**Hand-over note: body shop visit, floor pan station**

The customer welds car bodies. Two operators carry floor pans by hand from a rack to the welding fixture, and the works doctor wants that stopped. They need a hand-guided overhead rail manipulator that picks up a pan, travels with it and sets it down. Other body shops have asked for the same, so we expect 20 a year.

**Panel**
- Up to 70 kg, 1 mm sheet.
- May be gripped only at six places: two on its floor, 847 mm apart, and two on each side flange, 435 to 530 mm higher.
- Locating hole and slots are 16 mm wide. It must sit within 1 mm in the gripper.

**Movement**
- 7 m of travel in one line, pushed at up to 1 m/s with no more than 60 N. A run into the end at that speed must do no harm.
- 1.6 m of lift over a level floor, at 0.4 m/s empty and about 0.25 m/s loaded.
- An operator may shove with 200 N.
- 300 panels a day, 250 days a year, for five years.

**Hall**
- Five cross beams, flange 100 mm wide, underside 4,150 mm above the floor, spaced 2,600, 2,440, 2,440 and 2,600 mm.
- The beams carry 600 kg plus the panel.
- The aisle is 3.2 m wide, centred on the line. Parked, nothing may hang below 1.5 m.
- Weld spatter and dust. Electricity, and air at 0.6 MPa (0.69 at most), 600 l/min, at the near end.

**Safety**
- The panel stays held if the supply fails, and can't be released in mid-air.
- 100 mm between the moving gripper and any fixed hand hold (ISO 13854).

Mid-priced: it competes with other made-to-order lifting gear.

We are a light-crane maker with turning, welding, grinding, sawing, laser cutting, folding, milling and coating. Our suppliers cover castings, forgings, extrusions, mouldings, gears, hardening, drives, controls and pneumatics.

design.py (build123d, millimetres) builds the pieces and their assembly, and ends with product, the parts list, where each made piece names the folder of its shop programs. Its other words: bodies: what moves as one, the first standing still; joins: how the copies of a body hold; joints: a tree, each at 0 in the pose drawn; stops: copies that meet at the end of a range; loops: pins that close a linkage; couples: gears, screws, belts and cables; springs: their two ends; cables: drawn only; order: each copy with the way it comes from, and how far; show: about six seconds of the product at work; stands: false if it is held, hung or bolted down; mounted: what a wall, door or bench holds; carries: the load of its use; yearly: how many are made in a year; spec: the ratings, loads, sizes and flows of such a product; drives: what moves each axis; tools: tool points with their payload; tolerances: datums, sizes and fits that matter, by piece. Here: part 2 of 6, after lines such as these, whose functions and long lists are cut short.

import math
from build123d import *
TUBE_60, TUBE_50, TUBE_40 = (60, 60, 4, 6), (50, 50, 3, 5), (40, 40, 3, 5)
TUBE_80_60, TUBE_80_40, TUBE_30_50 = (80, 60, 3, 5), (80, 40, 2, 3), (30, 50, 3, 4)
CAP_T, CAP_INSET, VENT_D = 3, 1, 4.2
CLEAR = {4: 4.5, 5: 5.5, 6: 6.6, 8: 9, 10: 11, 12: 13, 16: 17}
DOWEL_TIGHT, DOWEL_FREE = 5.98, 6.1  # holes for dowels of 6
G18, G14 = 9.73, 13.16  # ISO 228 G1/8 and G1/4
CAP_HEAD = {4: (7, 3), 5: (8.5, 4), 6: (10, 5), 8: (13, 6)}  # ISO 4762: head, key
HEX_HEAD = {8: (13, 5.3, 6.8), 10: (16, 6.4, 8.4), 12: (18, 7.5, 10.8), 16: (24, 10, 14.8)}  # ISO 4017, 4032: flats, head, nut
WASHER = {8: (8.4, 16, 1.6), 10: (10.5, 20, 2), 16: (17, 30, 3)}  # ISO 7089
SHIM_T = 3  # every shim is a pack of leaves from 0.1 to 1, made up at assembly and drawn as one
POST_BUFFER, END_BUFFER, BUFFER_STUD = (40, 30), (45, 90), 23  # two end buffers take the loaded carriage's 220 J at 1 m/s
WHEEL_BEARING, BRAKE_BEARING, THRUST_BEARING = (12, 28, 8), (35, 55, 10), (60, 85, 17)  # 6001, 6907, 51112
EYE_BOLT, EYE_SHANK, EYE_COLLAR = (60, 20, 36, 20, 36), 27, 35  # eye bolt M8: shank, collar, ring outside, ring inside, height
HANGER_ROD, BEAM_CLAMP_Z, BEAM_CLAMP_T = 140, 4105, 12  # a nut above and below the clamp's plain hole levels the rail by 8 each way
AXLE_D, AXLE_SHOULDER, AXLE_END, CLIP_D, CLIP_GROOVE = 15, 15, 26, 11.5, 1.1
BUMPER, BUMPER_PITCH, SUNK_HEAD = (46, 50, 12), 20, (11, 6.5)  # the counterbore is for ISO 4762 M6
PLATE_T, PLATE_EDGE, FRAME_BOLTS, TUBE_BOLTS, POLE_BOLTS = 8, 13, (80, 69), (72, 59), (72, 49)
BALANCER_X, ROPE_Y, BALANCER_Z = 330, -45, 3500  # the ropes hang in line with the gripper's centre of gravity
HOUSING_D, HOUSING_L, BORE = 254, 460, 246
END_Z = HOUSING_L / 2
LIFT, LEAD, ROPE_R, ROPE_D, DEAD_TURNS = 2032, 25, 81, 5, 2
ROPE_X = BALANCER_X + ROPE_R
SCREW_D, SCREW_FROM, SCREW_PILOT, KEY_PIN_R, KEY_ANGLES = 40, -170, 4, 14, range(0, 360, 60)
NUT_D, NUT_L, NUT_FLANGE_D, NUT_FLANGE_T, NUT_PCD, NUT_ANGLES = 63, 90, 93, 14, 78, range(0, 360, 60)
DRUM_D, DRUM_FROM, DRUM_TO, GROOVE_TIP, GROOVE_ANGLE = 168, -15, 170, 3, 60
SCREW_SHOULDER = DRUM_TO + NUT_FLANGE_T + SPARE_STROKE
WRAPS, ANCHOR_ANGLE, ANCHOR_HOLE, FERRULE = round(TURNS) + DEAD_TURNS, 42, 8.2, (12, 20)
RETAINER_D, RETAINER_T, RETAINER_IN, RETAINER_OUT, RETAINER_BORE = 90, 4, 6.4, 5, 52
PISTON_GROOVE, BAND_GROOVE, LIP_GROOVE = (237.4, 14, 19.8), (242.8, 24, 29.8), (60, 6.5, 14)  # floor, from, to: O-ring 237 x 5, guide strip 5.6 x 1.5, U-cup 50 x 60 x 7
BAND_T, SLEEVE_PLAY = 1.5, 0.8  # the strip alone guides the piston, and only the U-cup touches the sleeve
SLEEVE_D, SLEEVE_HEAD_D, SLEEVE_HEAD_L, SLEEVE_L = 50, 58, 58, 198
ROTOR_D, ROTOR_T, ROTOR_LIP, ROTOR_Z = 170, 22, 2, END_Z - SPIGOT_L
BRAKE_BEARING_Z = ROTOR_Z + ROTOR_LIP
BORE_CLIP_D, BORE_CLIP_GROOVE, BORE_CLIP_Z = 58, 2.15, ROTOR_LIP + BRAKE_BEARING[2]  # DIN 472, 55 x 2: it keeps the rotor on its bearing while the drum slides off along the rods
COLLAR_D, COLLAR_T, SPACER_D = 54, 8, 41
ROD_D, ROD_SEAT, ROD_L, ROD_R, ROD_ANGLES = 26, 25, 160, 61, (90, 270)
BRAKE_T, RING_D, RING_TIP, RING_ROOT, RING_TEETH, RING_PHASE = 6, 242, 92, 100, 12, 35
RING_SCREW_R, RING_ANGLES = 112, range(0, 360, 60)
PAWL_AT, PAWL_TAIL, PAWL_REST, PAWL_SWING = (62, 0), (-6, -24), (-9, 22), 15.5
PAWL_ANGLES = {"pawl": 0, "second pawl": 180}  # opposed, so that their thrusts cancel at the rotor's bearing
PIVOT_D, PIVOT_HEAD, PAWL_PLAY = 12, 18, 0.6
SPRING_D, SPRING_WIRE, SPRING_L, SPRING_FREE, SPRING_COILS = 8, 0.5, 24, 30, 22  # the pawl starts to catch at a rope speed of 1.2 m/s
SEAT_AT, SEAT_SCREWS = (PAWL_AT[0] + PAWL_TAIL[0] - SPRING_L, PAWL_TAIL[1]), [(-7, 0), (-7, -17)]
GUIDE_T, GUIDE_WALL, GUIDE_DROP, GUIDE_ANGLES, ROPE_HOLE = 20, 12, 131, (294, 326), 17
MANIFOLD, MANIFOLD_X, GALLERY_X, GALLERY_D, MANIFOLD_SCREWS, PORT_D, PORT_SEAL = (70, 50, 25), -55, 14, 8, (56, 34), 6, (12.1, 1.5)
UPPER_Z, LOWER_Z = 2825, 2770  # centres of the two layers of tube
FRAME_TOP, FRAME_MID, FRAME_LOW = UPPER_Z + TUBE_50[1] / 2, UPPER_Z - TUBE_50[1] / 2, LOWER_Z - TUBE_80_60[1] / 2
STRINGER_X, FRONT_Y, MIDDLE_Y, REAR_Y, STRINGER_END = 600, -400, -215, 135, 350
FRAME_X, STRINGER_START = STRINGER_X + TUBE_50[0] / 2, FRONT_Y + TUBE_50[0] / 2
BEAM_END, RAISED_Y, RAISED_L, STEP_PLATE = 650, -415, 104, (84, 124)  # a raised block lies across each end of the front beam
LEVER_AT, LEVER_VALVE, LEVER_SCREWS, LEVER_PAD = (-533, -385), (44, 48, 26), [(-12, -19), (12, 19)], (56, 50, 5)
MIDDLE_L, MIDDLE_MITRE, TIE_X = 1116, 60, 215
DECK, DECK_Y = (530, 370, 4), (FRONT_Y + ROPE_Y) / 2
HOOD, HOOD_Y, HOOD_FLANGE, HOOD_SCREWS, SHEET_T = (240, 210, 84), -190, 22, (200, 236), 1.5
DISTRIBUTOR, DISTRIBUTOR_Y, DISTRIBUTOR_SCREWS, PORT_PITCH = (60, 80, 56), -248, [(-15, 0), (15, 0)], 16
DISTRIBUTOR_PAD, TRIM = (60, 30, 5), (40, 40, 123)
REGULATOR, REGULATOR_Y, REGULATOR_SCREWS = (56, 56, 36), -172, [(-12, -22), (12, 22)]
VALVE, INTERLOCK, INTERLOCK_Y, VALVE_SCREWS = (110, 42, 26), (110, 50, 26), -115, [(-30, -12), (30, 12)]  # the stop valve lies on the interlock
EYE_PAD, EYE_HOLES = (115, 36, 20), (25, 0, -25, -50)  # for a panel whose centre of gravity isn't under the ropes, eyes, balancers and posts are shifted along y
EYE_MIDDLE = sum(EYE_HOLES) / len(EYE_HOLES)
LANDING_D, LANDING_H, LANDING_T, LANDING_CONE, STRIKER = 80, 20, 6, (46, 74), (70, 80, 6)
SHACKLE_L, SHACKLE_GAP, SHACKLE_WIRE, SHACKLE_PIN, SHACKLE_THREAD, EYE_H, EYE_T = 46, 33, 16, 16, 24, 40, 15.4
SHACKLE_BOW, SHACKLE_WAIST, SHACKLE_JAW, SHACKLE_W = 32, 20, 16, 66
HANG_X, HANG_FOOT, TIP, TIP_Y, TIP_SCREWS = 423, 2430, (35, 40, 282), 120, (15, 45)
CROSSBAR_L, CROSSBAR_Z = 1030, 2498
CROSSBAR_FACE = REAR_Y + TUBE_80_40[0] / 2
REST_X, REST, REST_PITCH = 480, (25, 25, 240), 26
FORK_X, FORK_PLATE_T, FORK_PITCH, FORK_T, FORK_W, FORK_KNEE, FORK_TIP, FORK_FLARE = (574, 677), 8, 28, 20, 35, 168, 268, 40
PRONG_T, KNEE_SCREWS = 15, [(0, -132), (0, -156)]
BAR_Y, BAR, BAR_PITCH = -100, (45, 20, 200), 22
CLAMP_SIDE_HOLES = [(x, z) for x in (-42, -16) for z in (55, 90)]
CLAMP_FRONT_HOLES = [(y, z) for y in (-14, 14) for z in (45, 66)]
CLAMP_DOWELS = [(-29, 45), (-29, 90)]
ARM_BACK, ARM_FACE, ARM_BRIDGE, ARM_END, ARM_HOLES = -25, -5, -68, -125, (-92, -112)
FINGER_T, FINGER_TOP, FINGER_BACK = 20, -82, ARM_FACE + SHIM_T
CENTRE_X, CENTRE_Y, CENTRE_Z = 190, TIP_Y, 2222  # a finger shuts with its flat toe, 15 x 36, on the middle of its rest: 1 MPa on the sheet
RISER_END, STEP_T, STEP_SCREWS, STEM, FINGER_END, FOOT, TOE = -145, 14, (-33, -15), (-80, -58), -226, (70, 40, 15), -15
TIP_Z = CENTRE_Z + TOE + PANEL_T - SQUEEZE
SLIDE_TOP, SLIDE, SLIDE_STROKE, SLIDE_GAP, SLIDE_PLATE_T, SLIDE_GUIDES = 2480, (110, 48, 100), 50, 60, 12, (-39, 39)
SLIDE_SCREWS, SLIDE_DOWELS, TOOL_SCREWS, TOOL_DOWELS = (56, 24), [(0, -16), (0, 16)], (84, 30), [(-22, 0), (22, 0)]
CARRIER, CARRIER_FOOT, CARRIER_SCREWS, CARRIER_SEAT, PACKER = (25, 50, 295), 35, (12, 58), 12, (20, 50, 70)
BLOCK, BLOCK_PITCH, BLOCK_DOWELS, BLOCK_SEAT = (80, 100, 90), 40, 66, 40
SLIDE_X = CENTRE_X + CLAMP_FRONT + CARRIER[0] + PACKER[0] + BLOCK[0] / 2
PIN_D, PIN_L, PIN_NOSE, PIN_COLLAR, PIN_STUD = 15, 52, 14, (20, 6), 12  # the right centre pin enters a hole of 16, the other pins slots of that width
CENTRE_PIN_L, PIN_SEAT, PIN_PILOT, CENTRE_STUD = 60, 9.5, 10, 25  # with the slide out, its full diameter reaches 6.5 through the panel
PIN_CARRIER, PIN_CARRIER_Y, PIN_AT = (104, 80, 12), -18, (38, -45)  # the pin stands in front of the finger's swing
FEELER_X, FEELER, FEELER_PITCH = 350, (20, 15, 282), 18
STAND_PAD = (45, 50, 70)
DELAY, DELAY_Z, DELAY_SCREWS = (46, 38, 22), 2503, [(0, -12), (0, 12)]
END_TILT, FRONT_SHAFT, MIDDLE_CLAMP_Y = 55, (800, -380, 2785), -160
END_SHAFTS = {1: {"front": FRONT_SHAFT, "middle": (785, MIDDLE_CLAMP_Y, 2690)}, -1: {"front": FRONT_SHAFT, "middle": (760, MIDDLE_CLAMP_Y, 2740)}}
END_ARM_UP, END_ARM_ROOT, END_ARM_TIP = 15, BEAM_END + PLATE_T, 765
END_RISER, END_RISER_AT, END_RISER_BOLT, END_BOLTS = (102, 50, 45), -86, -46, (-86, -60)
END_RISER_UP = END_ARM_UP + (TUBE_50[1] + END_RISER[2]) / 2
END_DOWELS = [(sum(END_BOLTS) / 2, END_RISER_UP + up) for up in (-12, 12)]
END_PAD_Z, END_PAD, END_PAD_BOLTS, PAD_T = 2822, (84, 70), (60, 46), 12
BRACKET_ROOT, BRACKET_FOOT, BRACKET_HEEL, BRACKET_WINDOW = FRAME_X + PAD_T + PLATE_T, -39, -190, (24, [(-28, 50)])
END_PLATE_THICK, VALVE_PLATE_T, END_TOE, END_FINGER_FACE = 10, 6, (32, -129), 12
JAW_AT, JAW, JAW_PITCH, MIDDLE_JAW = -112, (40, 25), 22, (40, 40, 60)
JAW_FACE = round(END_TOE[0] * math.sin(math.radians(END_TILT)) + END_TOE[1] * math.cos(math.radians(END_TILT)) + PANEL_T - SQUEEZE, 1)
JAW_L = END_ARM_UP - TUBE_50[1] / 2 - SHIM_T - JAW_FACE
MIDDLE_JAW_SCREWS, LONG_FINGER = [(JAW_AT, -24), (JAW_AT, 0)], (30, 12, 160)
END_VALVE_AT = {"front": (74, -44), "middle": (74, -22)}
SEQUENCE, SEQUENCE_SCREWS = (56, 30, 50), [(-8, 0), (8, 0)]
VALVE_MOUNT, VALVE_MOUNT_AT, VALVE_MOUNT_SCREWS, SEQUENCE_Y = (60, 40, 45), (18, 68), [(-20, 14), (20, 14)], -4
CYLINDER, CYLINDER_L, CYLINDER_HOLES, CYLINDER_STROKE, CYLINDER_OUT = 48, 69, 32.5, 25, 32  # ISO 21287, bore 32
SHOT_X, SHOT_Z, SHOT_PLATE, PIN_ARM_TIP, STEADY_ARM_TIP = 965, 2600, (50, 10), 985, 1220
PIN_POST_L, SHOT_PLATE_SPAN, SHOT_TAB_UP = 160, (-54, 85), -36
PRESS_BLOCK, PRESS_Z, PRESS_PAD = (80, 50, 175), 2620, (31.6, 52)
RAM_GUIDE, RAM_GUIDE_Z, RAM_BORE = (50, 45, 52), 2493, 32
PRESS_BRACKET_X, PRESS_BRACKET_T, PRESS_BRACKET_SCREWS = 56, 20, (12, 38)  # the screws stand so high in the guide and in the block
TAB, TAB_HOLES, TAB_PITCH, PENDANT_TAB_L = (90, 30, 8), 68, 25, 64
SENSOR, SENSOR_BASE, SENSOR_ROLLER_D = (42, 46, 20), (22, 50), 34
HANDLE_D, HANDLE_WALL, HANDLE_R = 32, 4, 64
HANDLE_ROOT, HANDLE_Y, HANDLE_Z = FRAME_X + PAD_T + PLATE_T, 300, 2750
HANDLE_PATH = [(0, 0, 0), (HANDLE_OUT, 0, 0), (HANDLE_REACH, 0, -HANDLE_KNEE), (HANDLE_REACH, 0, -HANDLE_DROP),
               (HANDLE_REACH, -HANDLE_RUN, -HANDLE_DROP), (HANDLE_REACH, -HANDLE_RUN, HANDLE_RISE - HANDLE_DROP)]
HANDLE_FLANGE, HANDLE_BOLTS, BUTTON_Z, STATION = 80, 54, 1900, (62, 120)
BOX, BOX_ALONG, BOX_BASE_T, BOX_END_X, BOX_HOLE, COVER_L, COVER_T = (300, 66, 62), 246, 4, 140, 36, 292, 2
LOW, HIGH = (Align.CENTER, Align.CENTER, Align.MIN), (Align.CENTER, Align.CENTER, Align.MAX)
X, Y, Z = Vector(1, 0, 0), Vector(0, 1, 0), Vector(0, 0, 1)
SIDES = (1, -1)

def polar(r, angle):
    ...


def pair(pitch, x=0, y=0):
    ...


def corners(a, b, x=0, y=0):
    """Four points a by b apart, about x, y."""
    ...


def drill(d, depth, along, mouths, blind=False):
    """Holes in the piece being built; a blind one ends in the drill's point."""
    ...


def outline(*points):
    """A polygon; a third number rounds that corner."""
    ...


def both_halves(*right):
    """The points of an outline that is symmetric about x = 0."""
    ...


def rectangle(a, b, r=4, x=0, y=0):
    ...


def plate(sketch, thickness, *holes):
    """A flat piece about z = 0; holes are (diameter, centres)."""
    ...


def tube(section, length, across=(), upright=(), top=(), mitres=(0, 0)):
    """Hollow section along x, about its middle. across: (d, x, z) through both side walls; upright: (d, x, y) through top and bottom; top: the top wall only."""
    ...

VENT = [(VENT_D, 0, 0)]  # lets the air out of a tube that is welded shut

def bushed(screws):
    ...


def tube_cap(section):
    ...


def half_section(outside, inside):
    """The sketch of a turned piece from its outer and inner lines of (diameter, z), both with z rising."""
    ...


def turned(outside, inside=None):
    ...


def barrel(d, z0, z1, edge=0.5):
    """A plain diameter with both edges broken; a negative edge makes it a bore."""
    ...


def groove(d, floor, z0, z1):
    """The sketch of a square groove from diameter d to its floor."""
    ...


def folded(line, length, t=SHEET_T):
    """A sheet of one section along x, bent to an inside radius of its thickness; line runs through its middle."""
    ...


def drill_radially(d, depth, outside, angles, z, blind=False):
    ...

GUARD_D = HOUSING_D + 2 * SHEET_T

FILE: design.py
DRUM_OUT, DRUM_IN = [(DRUM_D, DRUM_FROM), (DRUM_D, DRUM_TO)], barrel(NUT_D, DRUM_FROM, DRUM_TO, -0.5)
GROOVE_ROOT = ROPE_R - ROPE_D / 2
# The rope is threaded along a chord, in at a land and out in the groove, until its ferrule seats in the counterbore
ANCHOR_OUT = Vector(*polar(ROPE_R, -ANCHOR_ANGLE), (WRAPS - ANCHOR_ANGLE / 360) * LEAD)
ANCHOR_IN = Vector(*polar(ROPE_R, ANCHOR_ANGLE), (WRAPS + ANCHOR_ANGLE / 360 - 0.5) * LEAD)
ANCHOR_SEAT, ANCHOR_WAY = (ANCHOR_IN + ANCHOR_OUT) / 2, (ANCHOR_OUT - ANCHOR_IN).normalized()


def make_drum():
    """The groove has the ball screw's lead, so the rope always leaves at z = 0."""
    out = DRUM_D / 2 + 1
    mouth = GROOVE_TIP / 2 + (out - GROOVE_ROOT) * math.tan(math.radians(GROOVE_ANGLE / 2))
    with BuildPart() as turn:
        with BuildLine():
            Helix(LEAD, LEAD, ROPE_R)
        with BuildSketch(Plane.XZ):
            Polygon((GROOVE_ROOT, -GROOVE_TIP / 2), (out, -mouth), (out, mouth), (GROOVE_ROOT, GROOVE_TIP / 2), align=None)
        sweep(is_frenet=True)
    with BuildPart() as drum:
        revolve(Rot(0, 0, 45) * half_section(DRUM_OUT, DRUM_IN), Axis.Z)
        for k in range(DRUM_FROM // LEAD, DRUM_TO // LEAD + 2):
            with Locations((0, 0, k * LEAD)):
                add(turn.part, mode=Mode.SUBTRACT)
        drill(8, 26, -Z, [(*polar(NUT_PCD / 2, a), DRUM_TO) for a in NUT_ANGLES], blind=True)
        drill(ROD_D + 1, DRUM_TO - ROTOR_Z + ROD_L + 2, -Z, [(*polar(ROD_R, a), DRUM_TO) for a in ROD_ANGLES], blind=True)
        drill(ANCHOR_HOLE, ROPE_R, ANCHOR_WAY, [ANCHOR_SEAT])
        drill(FERRULE[0] + 0.5, ROPE_R, ANCHOR_WAY, [ANCHOR_SEAT - ANCHOR_WAY * ROPE_R], blind=True)
    return drum.part


RETAINER_LINE = [(THRUST_BEARING[0] - 1, -RETAINER_T - RETAINER_OUT), (THRUST_BEARING[0] + 0.01, 0.5 - RETAINER_T - RETAINER_OUT), (THRUST_BEARING[0] + 0.01, -RETAINER_T),
                 (RETAINER_D, -RETAINER_T), (RETAINER_D, 0), (NUT_D + 0.09, 0), (NUT_D + 0.09, RETAINER_IN - 1), (NUT_D - 1, RETAINER_IN)]
RETAINER_HOLE = barrel(RETAINER_BORE, -RETAINER_T - RETAINER_OUT, RETAINER_IN, -0.5)


def make_bearing_retainer():
    """Its spigot is knurled to bite in the acetal drum."""
    return turned(RETAINER_LINE, RETAINER_HOLE)


COLLAR_L, SPACER_L = BRAKE_BEARING_Z - SCREW_SHOULDER, END_Z - BRAKE_BEARING_Z - BRAKE_BEARING[2]
COLLAR_OUT = [(COLLAR_D - 1, 0), (COLLAR_D, 0.5), (COLLAR_D, COLLAR_T), (SPACER_D, COLLAR_T), (SPACER_D, COLLAR_L - 0.5), (SPACER_D - 1, COLLAR_L)]
COLLAR_IN = barrel(BRAKE_BEARING[0] + 0.1, 0, COLLAR_L, -0.3)
SPACER_OUT, SPACER_IN = barrel(SPACER_D, 0, SPACER_L, 0.3), barrel(BRAKE_BEARING[0] + 0.1, 0, SPACER_L, -0.3)


def make_stop_collar():
    return turned(COLLAR_OUT, COLLAR_IN)


def make_bearing_spacer():
    return turned(SPACER_OUT, SPACER_IN)


ROTOR_OUT = barrel(ROTOR_D, 0, ROTOR_T)
ROTOR_IN = [(51, 0), (51, ROTOR_LIP), (BRAKE_BEARING[1] - 0.02, ROTOR_LIP), (BRAKE_BEARING[1] - 0.02, ROTOR_T - 0.5), (BRAKE_BEARING[1] + 1, ROTOR_T)]
ROTOR_GROOVE = (BORE_CLIP_D, BORE_CLIP_Z, BORE_CLIP_Z + BORE_CLIP_GROOVE)


def make_brake_rotor():
    def at_each_pawl(*places):
        return [Vector(p).rotate(Axis.Z, angle) for angle in PAWL_ANGLES.values() for p in places]

    with BuildPart() as rotor:
        revolve(half_section(ROTOR_OUT, ROTOR_IN), Axis.Z)
        revolve(groove(BRAKE_BEARING[1] - 1, *ROTOR_GROOVE), Axis.Z, mode=Mode.SUBTRACT)
        drill(ROD_SEAT, ROTOR_T, Z, [polar(ROD_R, a) for a in ROD_ANGLES])
        drill(PIVOT_D + 0.1, ROTOR_T, Z, at_each_pawl(PAWL_AT))
        drill(DOWEL_TIGHT, ROTOR_T, Z, at_each_pawl(Vector(PAWL_AT) + PAWL_REST))
        drill(4, 14, Z, at_each_pawl(*[Vector(SEAT_AT) + p for p in SEAT_SCREWS]), blind=True)
        drill(SPRING_L + 2, ROTOR_T, Z, at_each_pawl(Vector(SEAT_AT) + (SPRING_L / 2, 0)))  # room for the spring
    return rotor.part


# The seat is 0.04 tight in the rotor
ROD_OUT = [(ROD_D - 2, 0), (ROD_D, 1), (ROD_D, ROD_L), (ROD_SEAT + 0.04, ROD_L), (ROD_SEAT + 0.04, ROD_L + ROTOR_T - 1), (ROD_SEAT - 1, ROD_L + ROTOR_T)]


def make_brake_rod():
    return turned(ROD_OUT)


PIVOT_NECK = -BRAKE_T - PAWL_PLAY
PIVOT_LINE = [(PIVOT_HEAD - 1, PIVOT_NECK - 3), (PIVOT_HEAD, PIVOT_NECK - 2.5), (PIVOT_HEAD, PIVOT_NECK), (PIVOT_D, PIVOT_NECK), (PIVOT_D, ROTOR_T + 2.5), (PIVOT_D - 1, ROTOR_T + 3)]
PIVOT_GROOVE = (CLIP_D, ROTOR_T, ROTOR_T + CLIP_GROOVE)


def make_pawl_pin():
    with BuildPart() as pin:
        add(turned(PIVOT_LINE))
        revolve(groove(PIVOT_HEAD, *PIVOT_GROOVE), Axis.Z, mode=Mode.SUBTRACT)
    return pin.part


def make_brake_ring():
    """Inside ratchet that the pawl catches when the drum winds too fast."""
    with BuildSketch() as shape:
        Circle(RING_D / 2)
        Polygon(*[polar(r, RING_PHASE + 360 * k / RING_TEETH) for k in range(RING_TEETH) for r in (RING_ROOT, RING_TIP)], align=None, mode=Mode.SUBTRACT)
        fillet([v for v in shape.vertices() if math.hypot(v.X, v.Y) < RING_ROOT + 1], 1)
    return plate(shape.sketch, BRAKE_T, (CLEAR[5], [polar(RING_SCREW_R, a) for a in RING_ANGLES]))


def make_brake_pawl():
    x, y = PAWL_TAIL
    shape = outline((x, y - 7, 2), (6, y - 7, 3), (11, 0, 20), (13, 30, 20), (8, 52), (x, 46, 3), (x, 12, 4), (-11, 0, 10), (x, -12, 4),
                    (x, y + 1.5), (x - 4, y + 1.5, 1), (x - 4, y - 1.5, 1), (x, y - 1.5))
    return plate(shape, BRAKE_T, (PIVOT_D + 0.3, [(0, 0)]))


def make_spring_seat():
    shape = outline((0, -24, 2), (0, -1.5), (4, -1.5, 1), (4, 1.5, 1), (0, 1.5), (0, 7, 2), (-14, 7, 2), (-14, -24, 2))
    return plate(shape, BRAKE_T, (CLEAR[4], SEAT_SCREWS))


def make_rope_guide():
    """About the balancer's axis: a saddle on the rope guard, with a boss for the rope."""
    out = HOUSING_D / 2 + GUIDE_WALL
    with BuildPart() as guide:
        with BuildSketch() as shape:
            Circle(out)
            Polygon((0, 0), polar(2 * out, GUIDE_ANGLES[0] - 5), polar(2 * out, GUIDE_ANGLES[1] + 5), align=None, mode=Mode.INTERSECT)
            add(rectangle(24, 60, 3, ROPE_R, 30 - GUIDE_DROP))
            Circle(GUARD_D / 2, mode=Mode.SUBTRACT)
            fillet([v for v in shape.vertices() if abs(math.hypot(v.X, v.Y) - out) < 0.01 and abs(v.X - ROPE_R) < 13], 3.2)
        extrude(amount=GUIDE_T / 2, both=True)
        drill(ROPE_D + 2, 40, Y, [(ROPE_R, -GUIDE_DROP, 0)])
        drill_radially(CLEAR[4], GUIDE_WALL + 1, 2 * out, GUIDE_ANGLES, 0)
    return guide.part


def make_manifold():
    """z = 0 lies on the end cap. The gallery at +x passes the supply on; that at -x opens into the chamber."""
    w, h, t = MANIFOLD
    with BuildPart() as block:
        Box(w, h, t, align=LOW)
        drill(GALLERY_D + 0.5, h, Y, [(k * GALLERY_X, -h / 2, t / 2) for k in SIDES])
        for end in SIDES:
            drill(G14, 12, -end * Y, [(k * GALLERY_X, end * h / 2, t / 2) for k in SIDES], blind=True)
        drill(CLEAR[5], t, Z, corners(*MANIFOLD_SCREWS))
        drill(PORT_D + 0.5, t / 2, Z, [(-GALLERY_X, 0)])
        drill(*PORT_SEAL, Z, [(-GALLERY_X, 0)])
    return block.part


def make_pawl_spring():
    return turned([(SPRING_D, 0), (SPRING_D, SPRING_L)], [(SPRING_D - 2 * SPRING_WIRE, 0), (SPRING_D - 2 * SPRING_WIRE, SPRING_L)])


# ================================================================ gripper frame
STRINGER_SCREWS = [(6, BAR_Y - (STRINGER_START + STRINGER_END) / 2 + k * BAR_PITCH / 2, 0) for k in SIDES]
MIDDLE_SCREWS = [(8, x, z) for x, z in corners(2 * REST_X, REST_PITCH)] + [(8, k * BLOCK_PITCH / 2, 0) for k in SIDES]
REAR_SCREWS = [(8, x, z) for x, z in corners(2 * FORK_X[0], FORK_PITCH)]
CROSSBAR_SCREWS = [(8, s * SLIDE_X + k * BLOCK_PITCH / 2, 0) for s in SIDES for k in SIDES] + [(6, x, z) for x, z in corners(2 * FEELER_X, FEELER_PITCH)]


def make_front_beam():
    return tube(TUBE_50, 2 * BEAM_END, top=[(VENT_D, ROPE_X, 0)])


def make_raised_block():
    """Backs the step plate above the front beam."""
    return tube(TUBE_50, RAISED_L, top=VENT)


def make_step_plate():
    """Shuts the front beam; the end arm stands on it, a step lower."""
    return plate(rectangle(*STEP_PLATE, 6), PLATE_T)


def make_lever_pad():
    return plate(rectangle(*LEVER_PAD[:2]), LEVER_PAD[2], (4, LEVER_SCREWS))


def make_stringer():
    return tube(TUBE_50, STRINGER_END - STRINGER_START, upright=bushed(STRINGER_SCREWS), top=VENT)


def make_lifting_beam():
    return tube(TUBE_50, 2 * STRINGER_X - TUBE_50[0], across=VENT)


def make_tie():
    return tube(TUBE_50, ROPE_Y - FRONT_Y - TUBE_50[0], across=VENT)


def make_middle_beam():
    return tube(TUBE_80_60, MIDDLE_L, across=bushed(MIDDLE_SCREWS), mitres=(-MIDDLE_MITRE, MIDDLE_MITRE))


def make_rear_beam():
    return tube(TUBE_80_60, 2 * (FRAME_X - CAP_T), across=bushed(REAR_SCREWS), top=VENT)


def make_rear_beam_cap():
    return tube_cap(TUBE_80_60)


def make_stringer_cap():
    return tube_cap(TUBE_50)


def make_hanging_post():
    length = FRAME_LOW - HANG_FOOT
    return tube(TUBE_80_40, length, top=[(CLEAR[8], length / 2 - up, TIP_Y - REAR_Y) for up in TIP_SCREWS] + [(CLEAR[8], up - length / 2, TIP_Y - REAR_Y) for up in TIP_SCREWS])


def make_crossbar():
    dowels = [(DOWEL_FREE, s * SLIDE_X + k * BLOCK_DOWELS / 2, 0) for s in SIDES for k in SIDES]
    return tube(TUBE_40, CROSSBAR_L, across=bushed(CROSSBAR_SCREWS) + dowels, top=[(VENT_D, 100, 0)])


def make_distributor_pad():
    return plate(rectangle(*DISTRIBUTOR_PAD[:2]), DISTRIBUTOR_PAD[2], (4, DISTRIBUTOR_SCREWS))


def make_pin_arm():
    return tube(TUBE_50, PIN_ARM_TIP - FRAME_X, top=VENT)


def make_trim_weight():
    """In the right pin arm, against the longer left one: the ropes pull alike, so only a balanced gripper hangs level"""
    with BuildPart() as weight:
        extrude(Plane.YZ * rectangle(*TRIM[:2], 1), amount=TRIM[2])
    return weight.part


def make_steady_arm():
    """The left pin arm runs on to the third post."""
    return tube(TUBE_50, STEADY_ARM_TIP - FRAME_X, top=VENT)


DECK_UNITS = ((DISTRIBUTOR_Y, DISTRIBUTOR_SCREWS), (REGULATOR_Y, REGULATOR_SCREWS), (INTERLOCK_Y, VALVE_SCREWS), (HOOD_Y, corners(*HOOD_SCREWS)))


def make_deck():
    return plate(rectangle(*DECK[:2], 8), DECK[2], (4, [(x, at - DECK_Y + y) for at, screws in DECK_UNITS for x, y in screws]))


HOOD_LINE = both_halves((HOOD[1] / 2 + HOOD_FLANGE, SHEET_T / 2), (HOOD[1] / 2, SHEET_T / 2), (HOOD[1] / 2, HOOD[2]))


def make_hood():
    with BuildPart() as hood:
        add(folded(HOOD_LINE, HOOD[0]))
        drill(CLEAR[5], SHEET_T, Z, corners(*HOOD_SCREWS))
    return hood.part


def make_eye_riser():
    """Lifts the eye above the frame, so that the gripper hangs stiffer"""
    return tube(TUBE_50, EYE_PAD[0], top=[(18, y - EYE_MIDDLE, 0) for y in EYE_HOLES])


def make_eye_pad():
    return plate(rectangle(*EYE_PAD[:2]), EYE_PAD[2], (16, [(y - EYE_MIDDLE, 0) for y in EYE_HOLES]))


LANDING_OUT, LANDING_IN = barrel(LANDING_D, 0, LANDING_H), [(0, 0), (0, LANDING_T), (LANDING_CONE[0], LANDING_T), (LANDING_CONE[1], LANDING_H)]


def make_landing_pad():
    """A cup whose cone centres the gripper on a post's buffer"""
    return turned(LANDING_OUT, LANDING_IN)


def make_striker():
    """Lands under the third post, and trips the home valve behind it"""
    return plate(rectangle(*STRIKER[:2], 8, 0, (TUBE_50[0] - STRIKER[1]) / 2), STRIKER[2])


def make_post_tip():
    """The rest against which a centre finger presses the panel; z = 0 is its face."""
    foot = HANG_FOOT - TIP_Z
    with BuildPart() as tip:
        extrude(rectangle(*TIP[:2], 2), amount=TIP[2])
        drill(8, 24, -X, [(TIP[0] / 2, 0, foot + up) for up in TIP_SCREWS], blind=True)
    return tip.part


def make_front_rest():
    with BuildPart() as rest:
        extrude(Plane.XY.offset(REST_PITCH) * rectangle(*REST[:2], 1), amount=-REST[2])
        drill(8, REST[1], Y, [(0, -REST[1] / 2, k * REST_PITCH / 2) for k in SIDES])
    return rest.part


def make_fork_plate():
    span = FORK_X[1] - FORK_X[0]
    return plate(rectangle(span + 40, 56, 4, span / 2), FORK_PLATE_T, (CLEAR[8], [(0, k * FORK_PITCH / 2) for k in SIDES]), (8, [(span, k * FORK_PITCH / 2) for k in SIDES]))


def make_flared_guide():
    """The straight of a fork's prong, down to its knee."""
    with BuildPart() as guide:
        extrude(Plane.XZ.offset(-FORK_PITCH) * rectangle(FORK_W, FORK_T, 1), amount=FORK_PITCH + FORK_KNEE)
        drill(CLEAR[8], FORK_T, Z, [(0, k * FORK_PITCH / 2, -FORK_T / 2) for k in SIDES])
        drill(6, FORK_T, Z, [(x, y, -FORK_T / 2) for x, y in KNEE_SCREWS])
    return guide.part


def make_prong_tip():
    """The flared lead-in, bolted on at the knee so that it can be changed when worn."""
    half, top = FORK_W / 2, KNEE_SCREWS[0][1] + 12
    shape = outline((-half, top, 3), (-half, -FORK_KNEE - 8, 40), (FORK_FLARE - 4, -FORK_TIP, 3), (FORK_FLARE + 6, 6 - FORK_TIP, 3), (FORK_FLARE + 6, 42 - FORK_TIP, 20), (half, -FORK_KNEE, 20), (half, top, 3))
    return plate(shape, PRONG_T, (CLEAR[6], KNEE_SCREWS))


def make_straight_guide():
    w, t, length = BAR
    with BuildPart() as guide:
        add(plate(outline(*both_halves((w / 2 - 14, -length, 4), (w / 2, 45 - length, 20), (w / 2, 0))), t))
        drill(6, 24, -Y, [(k * BAR_PITCH / 2, 0, 0) for k in SIDES], blind=True)
    return guide.part


def make_edge_guide():
    w, t, length = FEELER
    shape = outline((w / 2, FEELER_PITCH, 2), (-w / 2, FEELER_PITCH, 2), (-w / 2, 36 - length, 10), (-w - 4, 10 - length, 3), (8 - w, -length, 3), (w / 2, 30 - length, 20))
    return plate(shape, t, (6, [(0, k * FEELER_PITCH / 2) for k in SIDES]))

# ================================================================ centre units
def make_slide_block():
    """z = 0 lies on the guided cylinder, the rear face on its shim at the crossbar; either side takes the clamp's carrier."""
    rear = CROSSBAR_FACE - SHIM_T - CENTRE_Y
    with BuildPart() as block:
        extrude(rectangle(*BLOCK[:2], 1, 0, rear - BLOCK[1] / 2), amount=BLOCK[2])
        drill(CLEAR[6], BLOCK_SEAT, Z, corners(*SLIDE_SCREWS))
        drill(11, BLOCK[2], Z, [(x, y, BLOCK_SEAT) for x, y in corners(*SLIDE_SCREWS)])
        drill(8, 25, -Y, [(k * BLOCK_PITCH / 2, rear, CROSSBAR_Z - SLIDE_TOP) for k in SIDES], blind=True)
        drill(DOWEL_TIGHT, 18, -Y, [(k * BLOCK_DOWELS / 2, rear, CROSSBAR_Z - SLIDE_TOP) for k in SIDES], blind=True)
        drill(DOWEL_TIGHT, 10, Z, SLIDE_DOWELS, blind=True)
        for side in SIDES:
            drill(8, 20, -side * X, [(side * BLOCK[0] / 2, 0, z) for z in CARRIER_SCREWS], blind=True)
    return block.part


def make_block_shim():
    return plate(rectangle(BLOCK[0], TUBE_40[1], 2), SHIM_T, (CLEAR[8], [(k * BLOCK_PITCH / 2, 0) for k in SIDES]), (CLEAR[6], [(k * BLOCK_DOWELS / 2, 0) for k in SIDES]))


def make_clamp_carrier():
    """Hangs a centre clamp from the slide's block, so that its force closes through the frame. x = 0 lies on the clamp's front, z = 0 at its shaft."""
    t, w, length = CARRIER
    with BuildPart() as carrier:
        extrude(Plane.XY.offset(CARRIER_FOOT) * rectangle(t, w, 1, t / 2), amount=length)
        drill(CLEAR[6], CARRIER_SEAT, X, [(0, y, z) for y, z in CLAMP_FRONT_HOLES])
        drill(SUNK_HEAD[0], t, X, [(CARRIER_SEAT, y, z) for y, z in CLAMP_FRONT_HOLES])
        drill(CLEAR[8], t, X, [(0, 0, SLIDE_TOP - CENTRE_Z + z) for z in CARRIER_SCREWS])
        for k in SIDES:
            drill(4, 12, -k * Y, [(t / 2 + x, k * w / 2, DELAY_Z - CENTRE_Z + z) for x, z in DELAY_SCREWS], blind=True)
    return carrier.part


def make_carrier_packer(size=PACKER):
    with BuildPart() as packer:
        extrude(rectangle(*size[:2], 1), amount=size[2])
        drill(CLEAR[8], size[0], X, [(-size[0] / 2, 0, z) for z in CARRIER_SCREWS])
    return packer.part


def make_stand_pad():
    """On the outside of a slide's block: the gripper rests on the two in its setting stand."""
    return make_carrier_packer(STAND_PAD)


def make_pin_carrier():
    """z = 0 is its underside; it has a seat for the pin of either side."""
    t = PIN_CARRIER[2]
    with BuildPart() as carrier:
        with Locations((0, PIN_CARRIER_Y)):
            Box(*PIN_CARRIER, align=LOW)
        drill(CLEAR[6], t, Z, corners(*TOOL_SCREWS))
        drill(*SUNK_HEAD, Z, corners(*TOOL_SCREWS))
        drill(DOWEL_TIGHT, t, Z, TOOL_DOWELS)
        drill(PIN_SEAT, t, Z, [(k * PIN_AT[0], PIN_AT[1]) for k in SIDES])
    return carrier.part


def pin_head(length):
    return [(PIN_COLLAR[0], 0), (PIN_COLLAR[0], PIN_COLLAR[1] - 0.5), (PIN_COLLAR[0] - 1, PIN_COLLAR[1]), (PIN_D, PIN_COLLAR[1] + 2), (PIN_D, length - PIN_NOSE), (5, length)]


PIN_LINE = [(6.4, -PIN_STUD), (8, 0.8 - PIN_STUD), (8, 0), *pin_head(PIN_L)]
CENTRE_PIN_LINE = [(6.4, -CENTRE_STUD), (8, 0.8 - CENTRE_STUD), (8, -PIN_PILOT), *barrel(PIN_SEAT - 0.03, -PIN_PILOT, 0, 0.3)[:2], (PIN_SEAT - 0.03, 0), *pin_head(CENTRE_PIN_L)]
PIN_RELIEF, CENTRE_RELIEF, PIN_CROSS_HOLE = (6.2, -2.5, 0), (6.2, -2.5 - PIN_PILOT, -PIN_PILOT), (4.2, 14)


def make_locating_pin(line=PIN_LINE, relief=PIN_RELIEF):
    with BuildPart() as pin:
        add(turned(line))
        revolve(groove(9, *relief), Axis.Z, mode=Mode.SUBTRACT)
        drill(PIN_CROSS_HOLE[0], PIN_D, X, [(-PIN_D / 2, 0, PIN_CROSS_HOLE[1])])  # for a tommy bar
    return pin.part


def make_centre_pin():
    return make_locating_pin(CENTRE_PIN_LINE, CENTRE_RELIEF)


def make_finger_riser():
    heel, step = STEP_SCREWS[0] - 9, ARM_END - 2
    with BuildPart() as riser:
        add(plate(outline((FINGER_BACK, FINGER_TOP), (FINGER_BACK, step, 1), (heel, step, 1), (heel, RISER_END, 1), (18, RISER_END, 3), (18, FINGER_TOP, 3)), FINGER_T))
        drill(6, 18 - FINGER_BACK, X, [(FINGER_BACK, y, 0) for y in ARM_HOLES])
        drill(6, step - RISER_END, Y, [(x, RISER_END, 0) for x in STEP_SCREWS])
    return riser.part


def make_finger_shim():
    """Between a clamp's arm and its finger, where it sets the squeeze; x runs along the arm."""
    return plate(rectangle(FINGER_TOP - ARM_END, FINGER_T, 2, (FINGER_TOP + ARM_END) / 2), SHIM_T, (CLEAR[6], [(x, 0) for x in ARM_HOLES]))


def make_centre_finger():
    top, nose = RISER_END, STEP_SCREWS[1] + 9
    with BuildPart() as finger:
        add(plate(outline((nose, top, 1), (STEM[0], top, 8), (STEM[0], FINGER_END), (STEM[1], FINGER_END), (STEM[1], top - STEP_T, 10), (nose, top - STEP_T, 1)), FINGER_T))
        drill(CLEAR[6], STEP_T, -Y, [(x, top, 0) for x in STEP_SCREWS])
    return finger.part


def make_finger_foot():
    length, width, t = FOOT
    return plate(outline((length / 2, -width / 2, 2), (length / 2, width / 2, 2), (-length / 2, width / 2, 8), (-length / 2, -width / 2, 8)), t)


def make_press_block():
    with BuildPart() as block:
        extrude(rectangle(*PRESS_BLOCK[:2], 1), amount=PRESS_BLOCK[2])
        drill(5, 15, Z, corners(CYLINDER_HOLES, CYLINDER_HOLES), blind=True)
        drill(8, 25, Y, [(k * BLOCK_PITCH / 2, -PRESS_BLOCK[1] / 2, LOWER_Z - PRESS_Z) for k in SIDES], blind=True)
        drill(6, 18, -X, [(PRESS_BLOCK[0] / 2, 0, z) for z in PRESS_BRACKET_SCREWS], blind=True)
    return block.part


RAM_GUIDE_SIDE = RAM_GUIDE[0] - RAM_GUIDE[1] / 2


def make_ram_guide():
    """Takes the side loads of the hold-down's ram off the piston rod."""
    with BuildPart() as guide:
        extrude(rectangle(*RAM_GUIDE[:2], 1, RAM_GUIDE_SIDE - RAM_GUIDE[0] / 2), amount=RAM_GUIDE[2])
        drill(RAM_BORE, RAM_GUIDE[2], Z, [(0, 0)])
        drill(6, RAM_GUIDE_SIDE, -X, [(RAM_GUIDE_SIDE, 0, z) for z in PRESS_BRACKET_SCREWS])
    return guide.part


def make_press_bracket():
    """Hangs the ram's guide from the side of the press block; y = 0 is the guide's underside."""
    block, out, seat = PRESS_Z - RAM_GUIDE_Z, PRESS_BRACKET_X, PRESS_BLOCK[0] / 2
    top, low = block + RAM_GUIDE[2], RAM_GUIDE_SIDE + PRESS_BRACKET_T
    shape = outline((RAM_GUIDE_SIDE, 0, 1), (low, 0, 4), (low, RAM_GUIDE[2], 8), (out, RAM_GUIDE[2] + 14, 8), (out, top, 4), (seat, top, 1), (seat, block - 12, 8), (RAM_GUIDE_SIDE, block - 30, 8))
    with BuildPart() as bracket:
        add(plate(shape, PRESS_BRACKET_T))
        drill(CLEAR[6], out, -X, [(out, level + y, 0) for level in (0, block) for y in PRESS_BRACKET_SCREWS])
    return bracket.part


PRESS_PAD_OUT = barrel(PRESS_PAD[0], 0, PRESS_PAD[1], 2)
PRESS_PAD_IN = [(CLEAR[8], 0), (CLEAR[8], 14), (17, 14), (17, PRESS_PAD[1])]


def make_press_pad():
    return turned(PRESS_PAD_OUT, PRESS_PAD_IN)


# ================================================================ end units
def make_arm_pad():
    return plate(rectangle(*END_PAD, 6), PAD_T, (8, corners(*END_PAD_BOLTS)))


def make_arm_flange():
    return plate(rectangle(*END_PAD, 6), PLATE_T, (CLEAR[8], corners(*END_PAD_BOLTS)))


END_ARM_BOLTS = [*pair(JAW_PITCH, JAW_AT), (END_RISER_BOLT, 0)]
END_ARM_SCREWS = [(8, FRONT_SHAFT[0] + x - (END_ARM_ROOT + END_ARM_TIP) / 2, y) for x, y in END_ARM_BOLTS]


def make_end_arm():
    return tube(TUBE_50, END_ARM_TIP - END_ARM_ROOT, upright=bushed(END_ARM_SCREWS), top=[(VENT_D, 15, 0)])


def make_end_riser():
    """Bolted on the end arm, it carries the front clamp's plate; about the clamp's shaft, z up."""
    length, w, h = END_RISER
    with BuildPart() as riser:
        extrude(Pos(END_RISER_AT, 0, END_RISER_UP) * (Plane.YZ * rectangle(w, h, 1)), amount=length / 2, both=True)
        drill(CLEAR[8], h, -Z, [(x, y, END_RISER_UP + h / 2) for x, y in END_ARM_BOLTS])
        drill(CLEAR[8], w, Y, [(x, -w / 2, END_RISER_UP) for x in END_BOLTS])
        drill(DOWEL_FREE, w, Y, [(x, -w / 2, z) for x, z in END_DOWELS])
    return riser.part


def tilted(x, z):
    """A point of an end clamp, outward and up from its shaft."""
    c, s = polar(1, END_TILT)
    return z * s - x * c, z * c + x * s


END_CLAMP_SCREWS, END_CLAMP_DOWELS = ([tilted(*p) for p in holes] for holes in (CLAMP_SIDE_HOLES, CLAMP_DOWELS))
CLAMP_SEAT = [(86, 54, 8), (112, 14, 8), (70, -21, 6), (31, 12, 10), (14, 22, 10)]  # round the clamp's side holes, and back over its swinging fork
FORK_NOTCH = [(-14, 22, 12), (-24, -8, 10), (-58, BRACKET_FOOT, 6)]


def clamp_bracket(points, *holes):
    return plate(outline(*points), END_PLATE_THICK, (CLEAR[6], END_CLAMP_SCREWS), (DOWEL_TIGHT, END_CLAMP_DOWELS), *holes)


def make_clamp_plate():
    """From the riser over the swinging fork to the front clamp; its crest takes the valve mount."""
    root, low, high = END_RISER_AT - END_RISER[0] / 2, END_RISER_UP - END_RISER[2] / 2 + 1, END_RISER_UP + END_RISER[2] / 2
    x, y = VALVE_MOUNT_AT
    return clamp_bracket([*CLAMP_SEAT, (-18, 22, 8), (-30, low, 8), (root, low, 4), (root, high, 4), (-60, high, 20), (x - 42, y + 40, 8), (x + 30, y + 40, 8)],
                         (8, [(bolt, END_RISER_UP) for bolt in END_BOLTS]), (DOWEL_TIGHT, END_DOWELS), (6, [(x + u, y + v) for u, v in VALVE_MOUNT_SCREWS]))


def bracket_root(side):
    """Where a middle clamp's bracket meets its flange: x, and the flange's lower and upper edge."""
    x, _, z = END_SHAFTS[side]["middle"]
    return BRACKET_ROOT - x, END_PAD_Z - END_PAD[1] / 2 - z, END_PAD_Z + END_PAD[1] / 2 - z


def make_right_bracket():
    root, _, high = bracket_root(1)
    return clamp_bracket([*CLAMP_SEAT, *FORK_NOTCH, (root, BRACKET_FOOT, 4), (root, high - 8), (root + 36, high - 8, 15), (-44, 76, 30)], (CLEAR[8], MIDDLE_JAW_SCREWS), (40, [(-88, 60)]))


def make_left_bracket():
    """Its heel runs in under the frame, and keeps the panel off the mitre of the middle beam."""
    root, low, high = bracket_root(-1)
    return clamp_bracket([*CLAMP_SEAT, *FORK_NOTCH, (BRACKET_HEEL, BRACKET_FOOT, 8), (BRACKET_HEEL, 12, 8), (root - 40, low - 5, 8), (root, low - 5, 4), (root, high - 5), (-20, high - 5, 45), (24, 56, 15)],
                         (CLEAR[8], MIDDLE_JAW_SCREWS), BRACKET_WINDOW, (20, [(BRACKET_HEEL + 26, -8)]))


def make_long_finger():
    """Hangs from the left bracket and leads the panel's edge in under the jaw."""
    w, t, length = LONG_FINGER
    return plate(outline(*both_halves((3, -length, 2), (w / 2, 70 - length, 40), (w / 2, 14, 4))), t, (CLEAR[8], [(0, y) for _, y in MIDDLE_JAW_SCREWS]))


def valve_plate(station, *points):
    """Lies under a clamp's four screws; a tab at its lower edge carries the seat valve."""
    (x, y), half = END_VALVE_AT[station], SENSOR[0] / 2
    shape = outline(*points, (x + half, y + 9, 3), (x + half, y - 9, 3), (x - half, y - 9, 3), (x - half, y + 9, 3))
    return plate(shape, VALVE_PLATE_T, (CLEAR[6], END_CLAMP_SCREWS), (5, pair(TAB_PITCH, x, y)))


def make_front_valve_plate():
    return valve_plate("front", (24, -35, 5), (22, 32, 8), (72, 78, 6), (140, -2, 6), (128, -35, 5))


def make_middle_valve_plate():
    return valve_plate("middle", (30, -13, 4), (38, 22, 8), (78, 50, 8), (160, 62, 5), (168, 46, 5), (122, -4, 10))


def make_end_finger():
    """Its slanted face lies flat under the jaw when the clamp is shut."""
    (x, y), face = END_TOE, END_FINGER_FACE
    heel = y + (x - face) * math.tan(math.radians(END_TILT))
    with BuildPart() as finger:
        add(plate(outline((FINGER_BACK, FINGER_TOP), (FINGER_BACK, y - 4, 4), (x - 6, y - 4, 3), (x, y, 2), (face, heel, 4), (face, FINGER_TOP, 3)), FINGER_T))
        drill(6, face - FINGER_BACK, X, [(FINGER_BACK, ARM_HOLES[0], 0)])
        drill(6, 15.5, X, [(FINGER_BACK, ARM_HOLES[1], 0)], blind=True)
    return finger.part


def make_middle_jaw():
    """z = 0 is its face."""
    with BuildPart() as jaw:
        extrude(rectangle(*MIDDLE_JAW[:2], 2), amount=MIDDLE_JAW[2])
        drill(8, 25, Y, [(0, -MIDDLE_JAW[1] / 2, z - JAW_FACE) for _, z in MIDDLE_JAW_SCREWS], blind=True)
    return jaw.part


def make_valve_mount():
    """The sequence valve hangs under it; z = 0 is its underside."""
    length, w, h = VALVE_MOUNT
    with BuildPart() as mount:
        extrude(Plane.YZ * rectangle(w, h, 2, 0, h / 2), amount=length / 2, both=True)
        drill(CLEAR[6], w, Y, [(x, -w / 2, z) for x, z in VALVE_MOUNT_SCREWS])
        drill(4, 14, Z, [(x, SEQUENCE_Y + y) for x, y in SEQUENCE_SCREWS], blind=True)
    return mount.part


def make_fixed_jaw():
    with BuildPart() as jaw:
        extrude(rectangle(*JAW, 2), amount=-JAW_L)
        drill(8, 20, -Z, pair(JAW_PITCH), blind=True)
    return jaw.part


def make_jaw_shim():
    return plate(rectangle(*JAW, 2), SHIM_T, (CLEAR[8], pair(JAW_PITCH)))


def make_pin_post():
    return tube(TUBE_40, PIN_POST_L, top=VENT)


def make_pin_hanger():
    w, t = SHOT_PLATE
    return plate(outline(*both_halves(*[(w / 2, y, 3) for y in SHOT_PLATE_SPAN])), t, (CLEAR[6], corners(CYLINDER_HOLES, CYLINDER_HOLES)), (22, [(0, 0)]))


# ================================================================ handles and valve boxes
def make_right_handle():
    with BuildPart() as handle:
        with BuildLine():
            FilletPolyline(*HANDLE_PATH, radius=HANDLE_R)
        with BuildSketch(Plane.YZ):
            Circle(HANDLE_D / 2)
            Circle(HANDLE_D / 2 - HANDLE_WALL, mode=Mode.SUBTRACT)
        sweep()
    return handle.part


def make_left_handle():
    with BuildPart() as handle:
        add(make_right_handle())
        mirror(about=Plane.YZ, mode=Mode.REPLACE)
    return handle.part


def make_handle_flange():
    return plate(rectangle(HANDLE_FLANGE, HANDLE_FLANGE, 8), PLATE_T, (CLEAR[8], corners(HANDLE_BOLTS, HANDLE_BOLTS)))


def make_handle_pad():
    rise = FRAME_TOP - 10 - HANDLE_Z - HANDLE_FLANGE / 2
    return plate(rectangle(HANDLE_FLANGE, HANDLE_FLANGE + rise, 8, 0, rise / 2), PAD_T, (8, corners(HANDLE_BOLTS, HANDLE_BOLTS)))


def make_box_base():
    return plate(rectangle(*BOX[:2], 2), BOX_BASE_T, (4, VALVE_SCREWS))


def make_box_end():
    _, w, h = BOX
    with BuildPart() as end:
        add(plate(outline(*both_halves((w / 2, -h / 2), (w / 2, h / 2, 3))), PLATE_T, (BOX_HOLE, [(0, 0)])))
        drill(4, BOX[2] / 2, -Y, [(0, h / 2, 0)])
    return end.part


COVER_LINE = both_halves((BOX[1] / 2 + COVER_T, -BOX_BASE_T), (BOX[1] / 2 + COVER_T, BOX[2] + COVER_T / 2))


def make_box_cover():
    with BuildPart() as cover:
        add(folded(COVER_LINE, COVER_L, COVER_T))
        drill(CLEAR[5], COVER_T, Z, [(k * BOX_END_X, 0, BOX[2]) for k in SIDES])
    return cover.part


# ================================================================ bought parts
def hexagon(flats, z=0):
    with BuildSketch(Plane.XY.offset(z)) as sketch:
        RegularPolygon(flats / 2, 6, major_radius=False)
    return sketch.sketch


def make_cap_screw(d, length):
    head, key = CAP_HEAD[d]
    with BuildPart() as screw:
        add(turned([(d - 1, -length), (d, 0.5 - length), (d, 0), (head, 0), (head, 0.9 * d), (head - 0.2 * d, d)]))
        extrude(hexagon(key, d), amount=-0.55 * d, mode=Mode.SUBTRACT)
    return screw.part


def make_bolt(d, length):
    with BuildPart() as bolt:
        add(turned([(d - 1.2, -length), (d, 0.6 - length), (d, 0)]))
        extrude(hexagon(HEX_HEAD[d][0]), amount=HEX_HEAD[d][1])
    return bolt.part


def make_nut(d, locking=False):
    flats, _, height = HEX_HEAD[d]
    with BuildPart() as nut:
        extrude(hexagon(flats), amount=height)
        if locking:
            Cylinder(0.45 * flats, height + 0.3 * d, align=LOW)
        Hole(d / 2)
    return nut.part


def make_washer(d):
    bore, outside, t = WASHER[d]
    return turned([(outside, 0), (outside, t)], [(bore, 0), (bore, t)])


def make_handle_plug():
    stem = HANDLE_D - 2 * HANDLE_WALL + 0.6
    return turned([(stem - 3, -15), (stem, -12), (stem, 0), (HANDLE_D, 0), (HANDLE_D, 2), (HANDLE_D - 6, 5)])


def make_grommet():
    half, lip = PLATE_T / 2, BOX_HOLE + 4
    return turned([(lip, -half - 2), (lip, -half), (BOX_HOLE, -half), (BOX_HOLE, half), (lip, half), (lip, half + 2)], barrel(BOX_HOLE - 10, -half - 2, half + 2, -1))


def make_hanger_rod():
    return turned(barrel(16, -HANGER_ROD, 0))


def make_dowel(d, length):
    return turned(barrel(d, 0, length))


def make_shoulder_screw(length):
    """ISO 7379, shoulder 8 with its plus tolerance, M6."""
    top = length + 0.2
    with BuildPart() as screw:
        add(turned([(5, -11), (6, -10.5), (6, 0), (8, 0), (8, top), (13, top), (13, top + 5), (12, top + 5.5)]))
        extrude(hexagon(4, top + 5.5), amount=-3.3, mode=Mode.SUBTRACT)
    return screw.part


def make_circlip():
    """DIN 471, 12 x 1."""
    with BuildPart() as clip:
        with BuildSketch():
            with Locations((0, 0.4)):
                Circle(CLIP_D / 2 + 1.4)
            with Locations((0, -6.5)):
                RectangleRounded(10, 4.4, 1)
            Circle(CLIP_D / 2, mode=Mode.SUBTRACT)
            Rectangle(3.3, 10, align=(Align.CENTER, Align.MAX), mode=Mode.SUBTRACT)
            with Locations((-3.3, -7), (3.3, -7)):
                Circle(0.85, mode=Mode.SUBTRACT)
        extrude(amount=1)
    return clip.part


def make_bore_circlip():
    """DIN 472, 55 x 2."""
    outer, width, lug, gap, hole = BORE_CLIP_D / 2, 5, 6.8, 8, 2.5
    with BuildPart() as clip:
        with BuildSketch():
            Circle(outer)
            with Locations((0, -1)):
                Circle(outer - width + 1, mode=Mode.SUBTRACT)
            with Locations((0, -outer)):
                RectangleRounded(gap + 4 * hole, 2 * lug, 1)
            Circle(outer, mode=Mode.INTERSECT)
            Rectangle(gap, BORE_CLIP_D, align=(Align.CENTER, Align.MAX), mode=Mode.SUBTRACT)
            with Locations(*[(k * (gap / 2 + hole), lug - hole - outer) for k in SIDES]):
                Circle(hole / 2, mode=Mode.SUBTRACT)
        extrude(amount=2)
    return clip.part


def make_bearing_ring(size, outer):
    d, out, width = size
    land = 0.32 * (out - d)
    if outer:  # with the balls and seals
        return turned(barrel(out, 0, width, 0.3), [(out - land, 0), (out - land, 0.4), (d + land + 0.2, 0.4), (d + land + 0.2, width - 0.4), (out - land, width - 0.4), (out - land, width)])
    return turned([(d + land, 0), (d + land, width)], barrel(d, 0, width, -0.3))


THRUST_BALL, THRUST_BALLS, THRUST_CIRCLE = 9.5, 21, (THRUST_BEARING[0] + THRUST_BEARING[1]) / 4


def make_thrust_washer(bore):
    height = (THRUST_BEARING[2] - 0.55 * THRUST_BALL) / 2
    with BuildPart() as washer:
        revolve(half_section(barrel(THRUST_BEARING[1], 0, height, 0.6), barrel(bore, 0, height, -0.6)), Axis.Z)
        with Locations((0, 0, THRUST_BEARING[2] / 2 + 0.02 * THRUST_BALL)):
            Torus(THRUST_CIRCLE, 0.52 * THRUST_BALL, mode=Mode.SUBTRACT)
    return washer.part


def make_thrust_balls():
    with BuildPart() as balls:
        Cylinder(THRUST_CIRCLE + 0.58 * THRUST_BALL, 0.35 * THRUST_BALL)
        Hole(THRUST_CIRCLE - 0.58 * THRUST_BALL)
        with PolarLocations(THRUST_CIRCLE, THRUST_BALLS):
            Sphere(THRUST_BALL / 2)
    return balls.part


def make_o_ring(bore, cord):
    with BuildPart() as ring:
        Torus((bore + cord) / 2, cord / 2)
    return ring.part


def make_piston_lip():
    """U-cup as fitted, heel on z = 0."""
    d, out = SLEEVE_D, LIP_GROOVE[0]
    return turned([(out - 0.5, 0), (out + 0.6, 5.7), (out - 1.2, 7), (d + 7, 7), (d + 5, 4)], [(d + 0.5, 0), (d - 0.6, 5.7), (d + 1.2, 7), (d + 3, 7)])


def make_wear_band():
    floor, z0, z1 = BAND_GROOVE
    return turned([(floor + 2 * BAND_T, z0 + 0.1), (floor + 2 * BAND_T, z1 - 0.1)], [(floor, z0 + 0.1), (floor, z1 - 0.1)])


def make_ball_screw():
    """Bought with its ends machined: tapped M16, and a journal with slots for the key pins."""
    end, journal = END_Z + SCREW_PILOT - 0.2, BRAKE_BEARING[0]
    with BuildPart() as screw:
        add(turned([(SCREW_D - 3, SCREW_FROM), (SCREW_D, SCREW_FROM + 1.5), (SCREW_D, SCREW_SHOULDER), (journal, SCREW_SHOULDER), (journal, end - 0.6), (journal - 1.2, end)]))
        drill(16, 40, Z, [(0, 0, SCREW_FROM)], blind=True)
        drill(16, 40, -Z, [(0, 0, end)], blind=True)
        with Locations(*[Location((*polar(KEY_PIN_R, a), end), (0, 0, a)) for a in KEY_ANGLES]):
            Box(KEY_PIN_R, DOWEL_FREE, SCREW_PILOT, align=HIGH, mode=Mode.SUBTRACT)
    return screw.part


def make_ball_nut():
    """z = 0 is the flange's seat on the drum."""
    tail, body = NUT_FLANGE_T - NUT_L, NUT_D - 0.05
    with BuildPart() as nut:
        revolve(half_section([(body - 2, tail), (body, tail + 1), (body, 0), (NUT_FLANGE_D, 0), (NUT_FLANGE_D, NUT_FLANGE_T)], barrel(SCREW_D + 0.1, tail, NUT_FLANGE_T, -1)), Axis.Z)
        drill(CLEAR[8], NUT_FLANGE_T, Z, [polar(NUT_PCD / 2, a) for a in NUT_ANGLES])
    return nut.part


def make_buffer(d, height):
    return turned([(d, 2), (d, height - 4), (d - 8, height)])


def make_buffer_stud(d):
    return turned([(7, -BUFFER_STUD), (8, 0.5 - BUFFER_STUD), (8, 0), (d, 0), (d, 2)])


def make_eye_bolt(d):
    shank, collar, outer, inner, height = EYE_BOLT
    with BuildPart() as bolt:
        add(turned([(d - 2, -shank), (d, 1 - shank), (d, 0), (collar, 0), (collar, d / 3), (d / 2, 0.75 * d)]))
        with Locations(Location((0, 0, height - outer / 2), (90, 0, 0))):
            Torus((outer + inner) / 4, (outer - inner) / 4)
    return bolt.part


def make_lifting_eye():
    """Forged eye screw, bored along x for the shackle's pin"""
    with BuildPart() as eye:
        add(turned([(14, -EYE_SHANK), (16, 1 - EYE_SHANK), (16, 0), (EYE_COLLAR, 0), (EYE_COLLAR, 6), (EYE_COLLAR - 6, 9)]))
        with BuildSketch(Plane.YZ):
            add(outline(*both_halves((11, 8), (16, EYE_H))))
            with Locations((0, EYE_H)):
                Circle(18)
                Circle(SHACKLE_PIN / 2 + 0.1, mode=Mode.SUBTRACT)
        extrude(amount=EYE_T / 2, both=True)
    return eye.part


def make_beam_clamp():
    """Its jaws grip the lower flange of the hall's cross beam, along which it slides to set the gauge."""
    with BuildPart() as clamp:
        extrude(Plane.XZ * outline(*both_halves((28, 0, 6), (74, 24, 8), (74, 72, 8), (38, 72, 4), (38, 56), (52, 56), (52, 45), (36, 45), (26, BEAM_CLAMP_T, 4))), amount=25, both=True)
        for x in (-56, 56):
            extrude(Pos(x, 0) * hexagon(HEX_HEAD[12][0], 72), amount=HEX_HEAD[12][1])
        drill(CLEAR[16], BEAM_CLAMP_T, Z, [(0, 0)])
    return clamp.part


def make_shackle():
    """Bow shackle, about its pin, which lies along x."""
    r, ear = (SHACKLE_GAP + SHACKLE_WIRE) / 2, (SHACKLE_W - SHACKLE_JAW) / 2
    turn = math.degrees(math.acos((r + SHACKLE_WAIST) / (SHACKLE_BOW + SHACKLE_WAIST)))
    (x, drop), leg = polar(SHACKLE_BOW, turn), SHACKLE_L - polar(SHACKLE_BOW + SHACKLE_WAIST, turn)[1]
    with BuildPart() as bow:
        with BuildLine(Plane.XZ):
            Line((r, 0), (r, leg))
            RadiusArc((r, leg), (x, SHACKLE_L - drop), SHACKLE_WAIST)
            ThreePointArc((x, SHACKLE_L - drop), (0, SHACKLE_L + SHACKLE_BOW), (-x, SHACKLE_L - drop))
            RadiusArc((-x, SHACKLE_L - drop), (-r, leg), SHACKLE_WAIST)
            Line((-r, leg), (-r, 0))
        with BuildSketch():
            with Locations((r, 0)):
                Circle(SHACKLE_WIRE / 2)
        sweep()
        with Locations(*pair(SHACKLE_JAW + ear)):
            Cylinder(SHACKLE_PIN, ear, rotation=(0, 90, 0))
        drill(SHACKLE_PIN + 0.2, 4 * r, X, [(-2 * r, 0, 0)])
    return bow.part


def make_shackle_pin():
    return make_bolt(SHACKLE_PIN, SHACKLE_W + SHACKLE_THREAD)


HOOK_TIP = 175  # degrees round the bowl
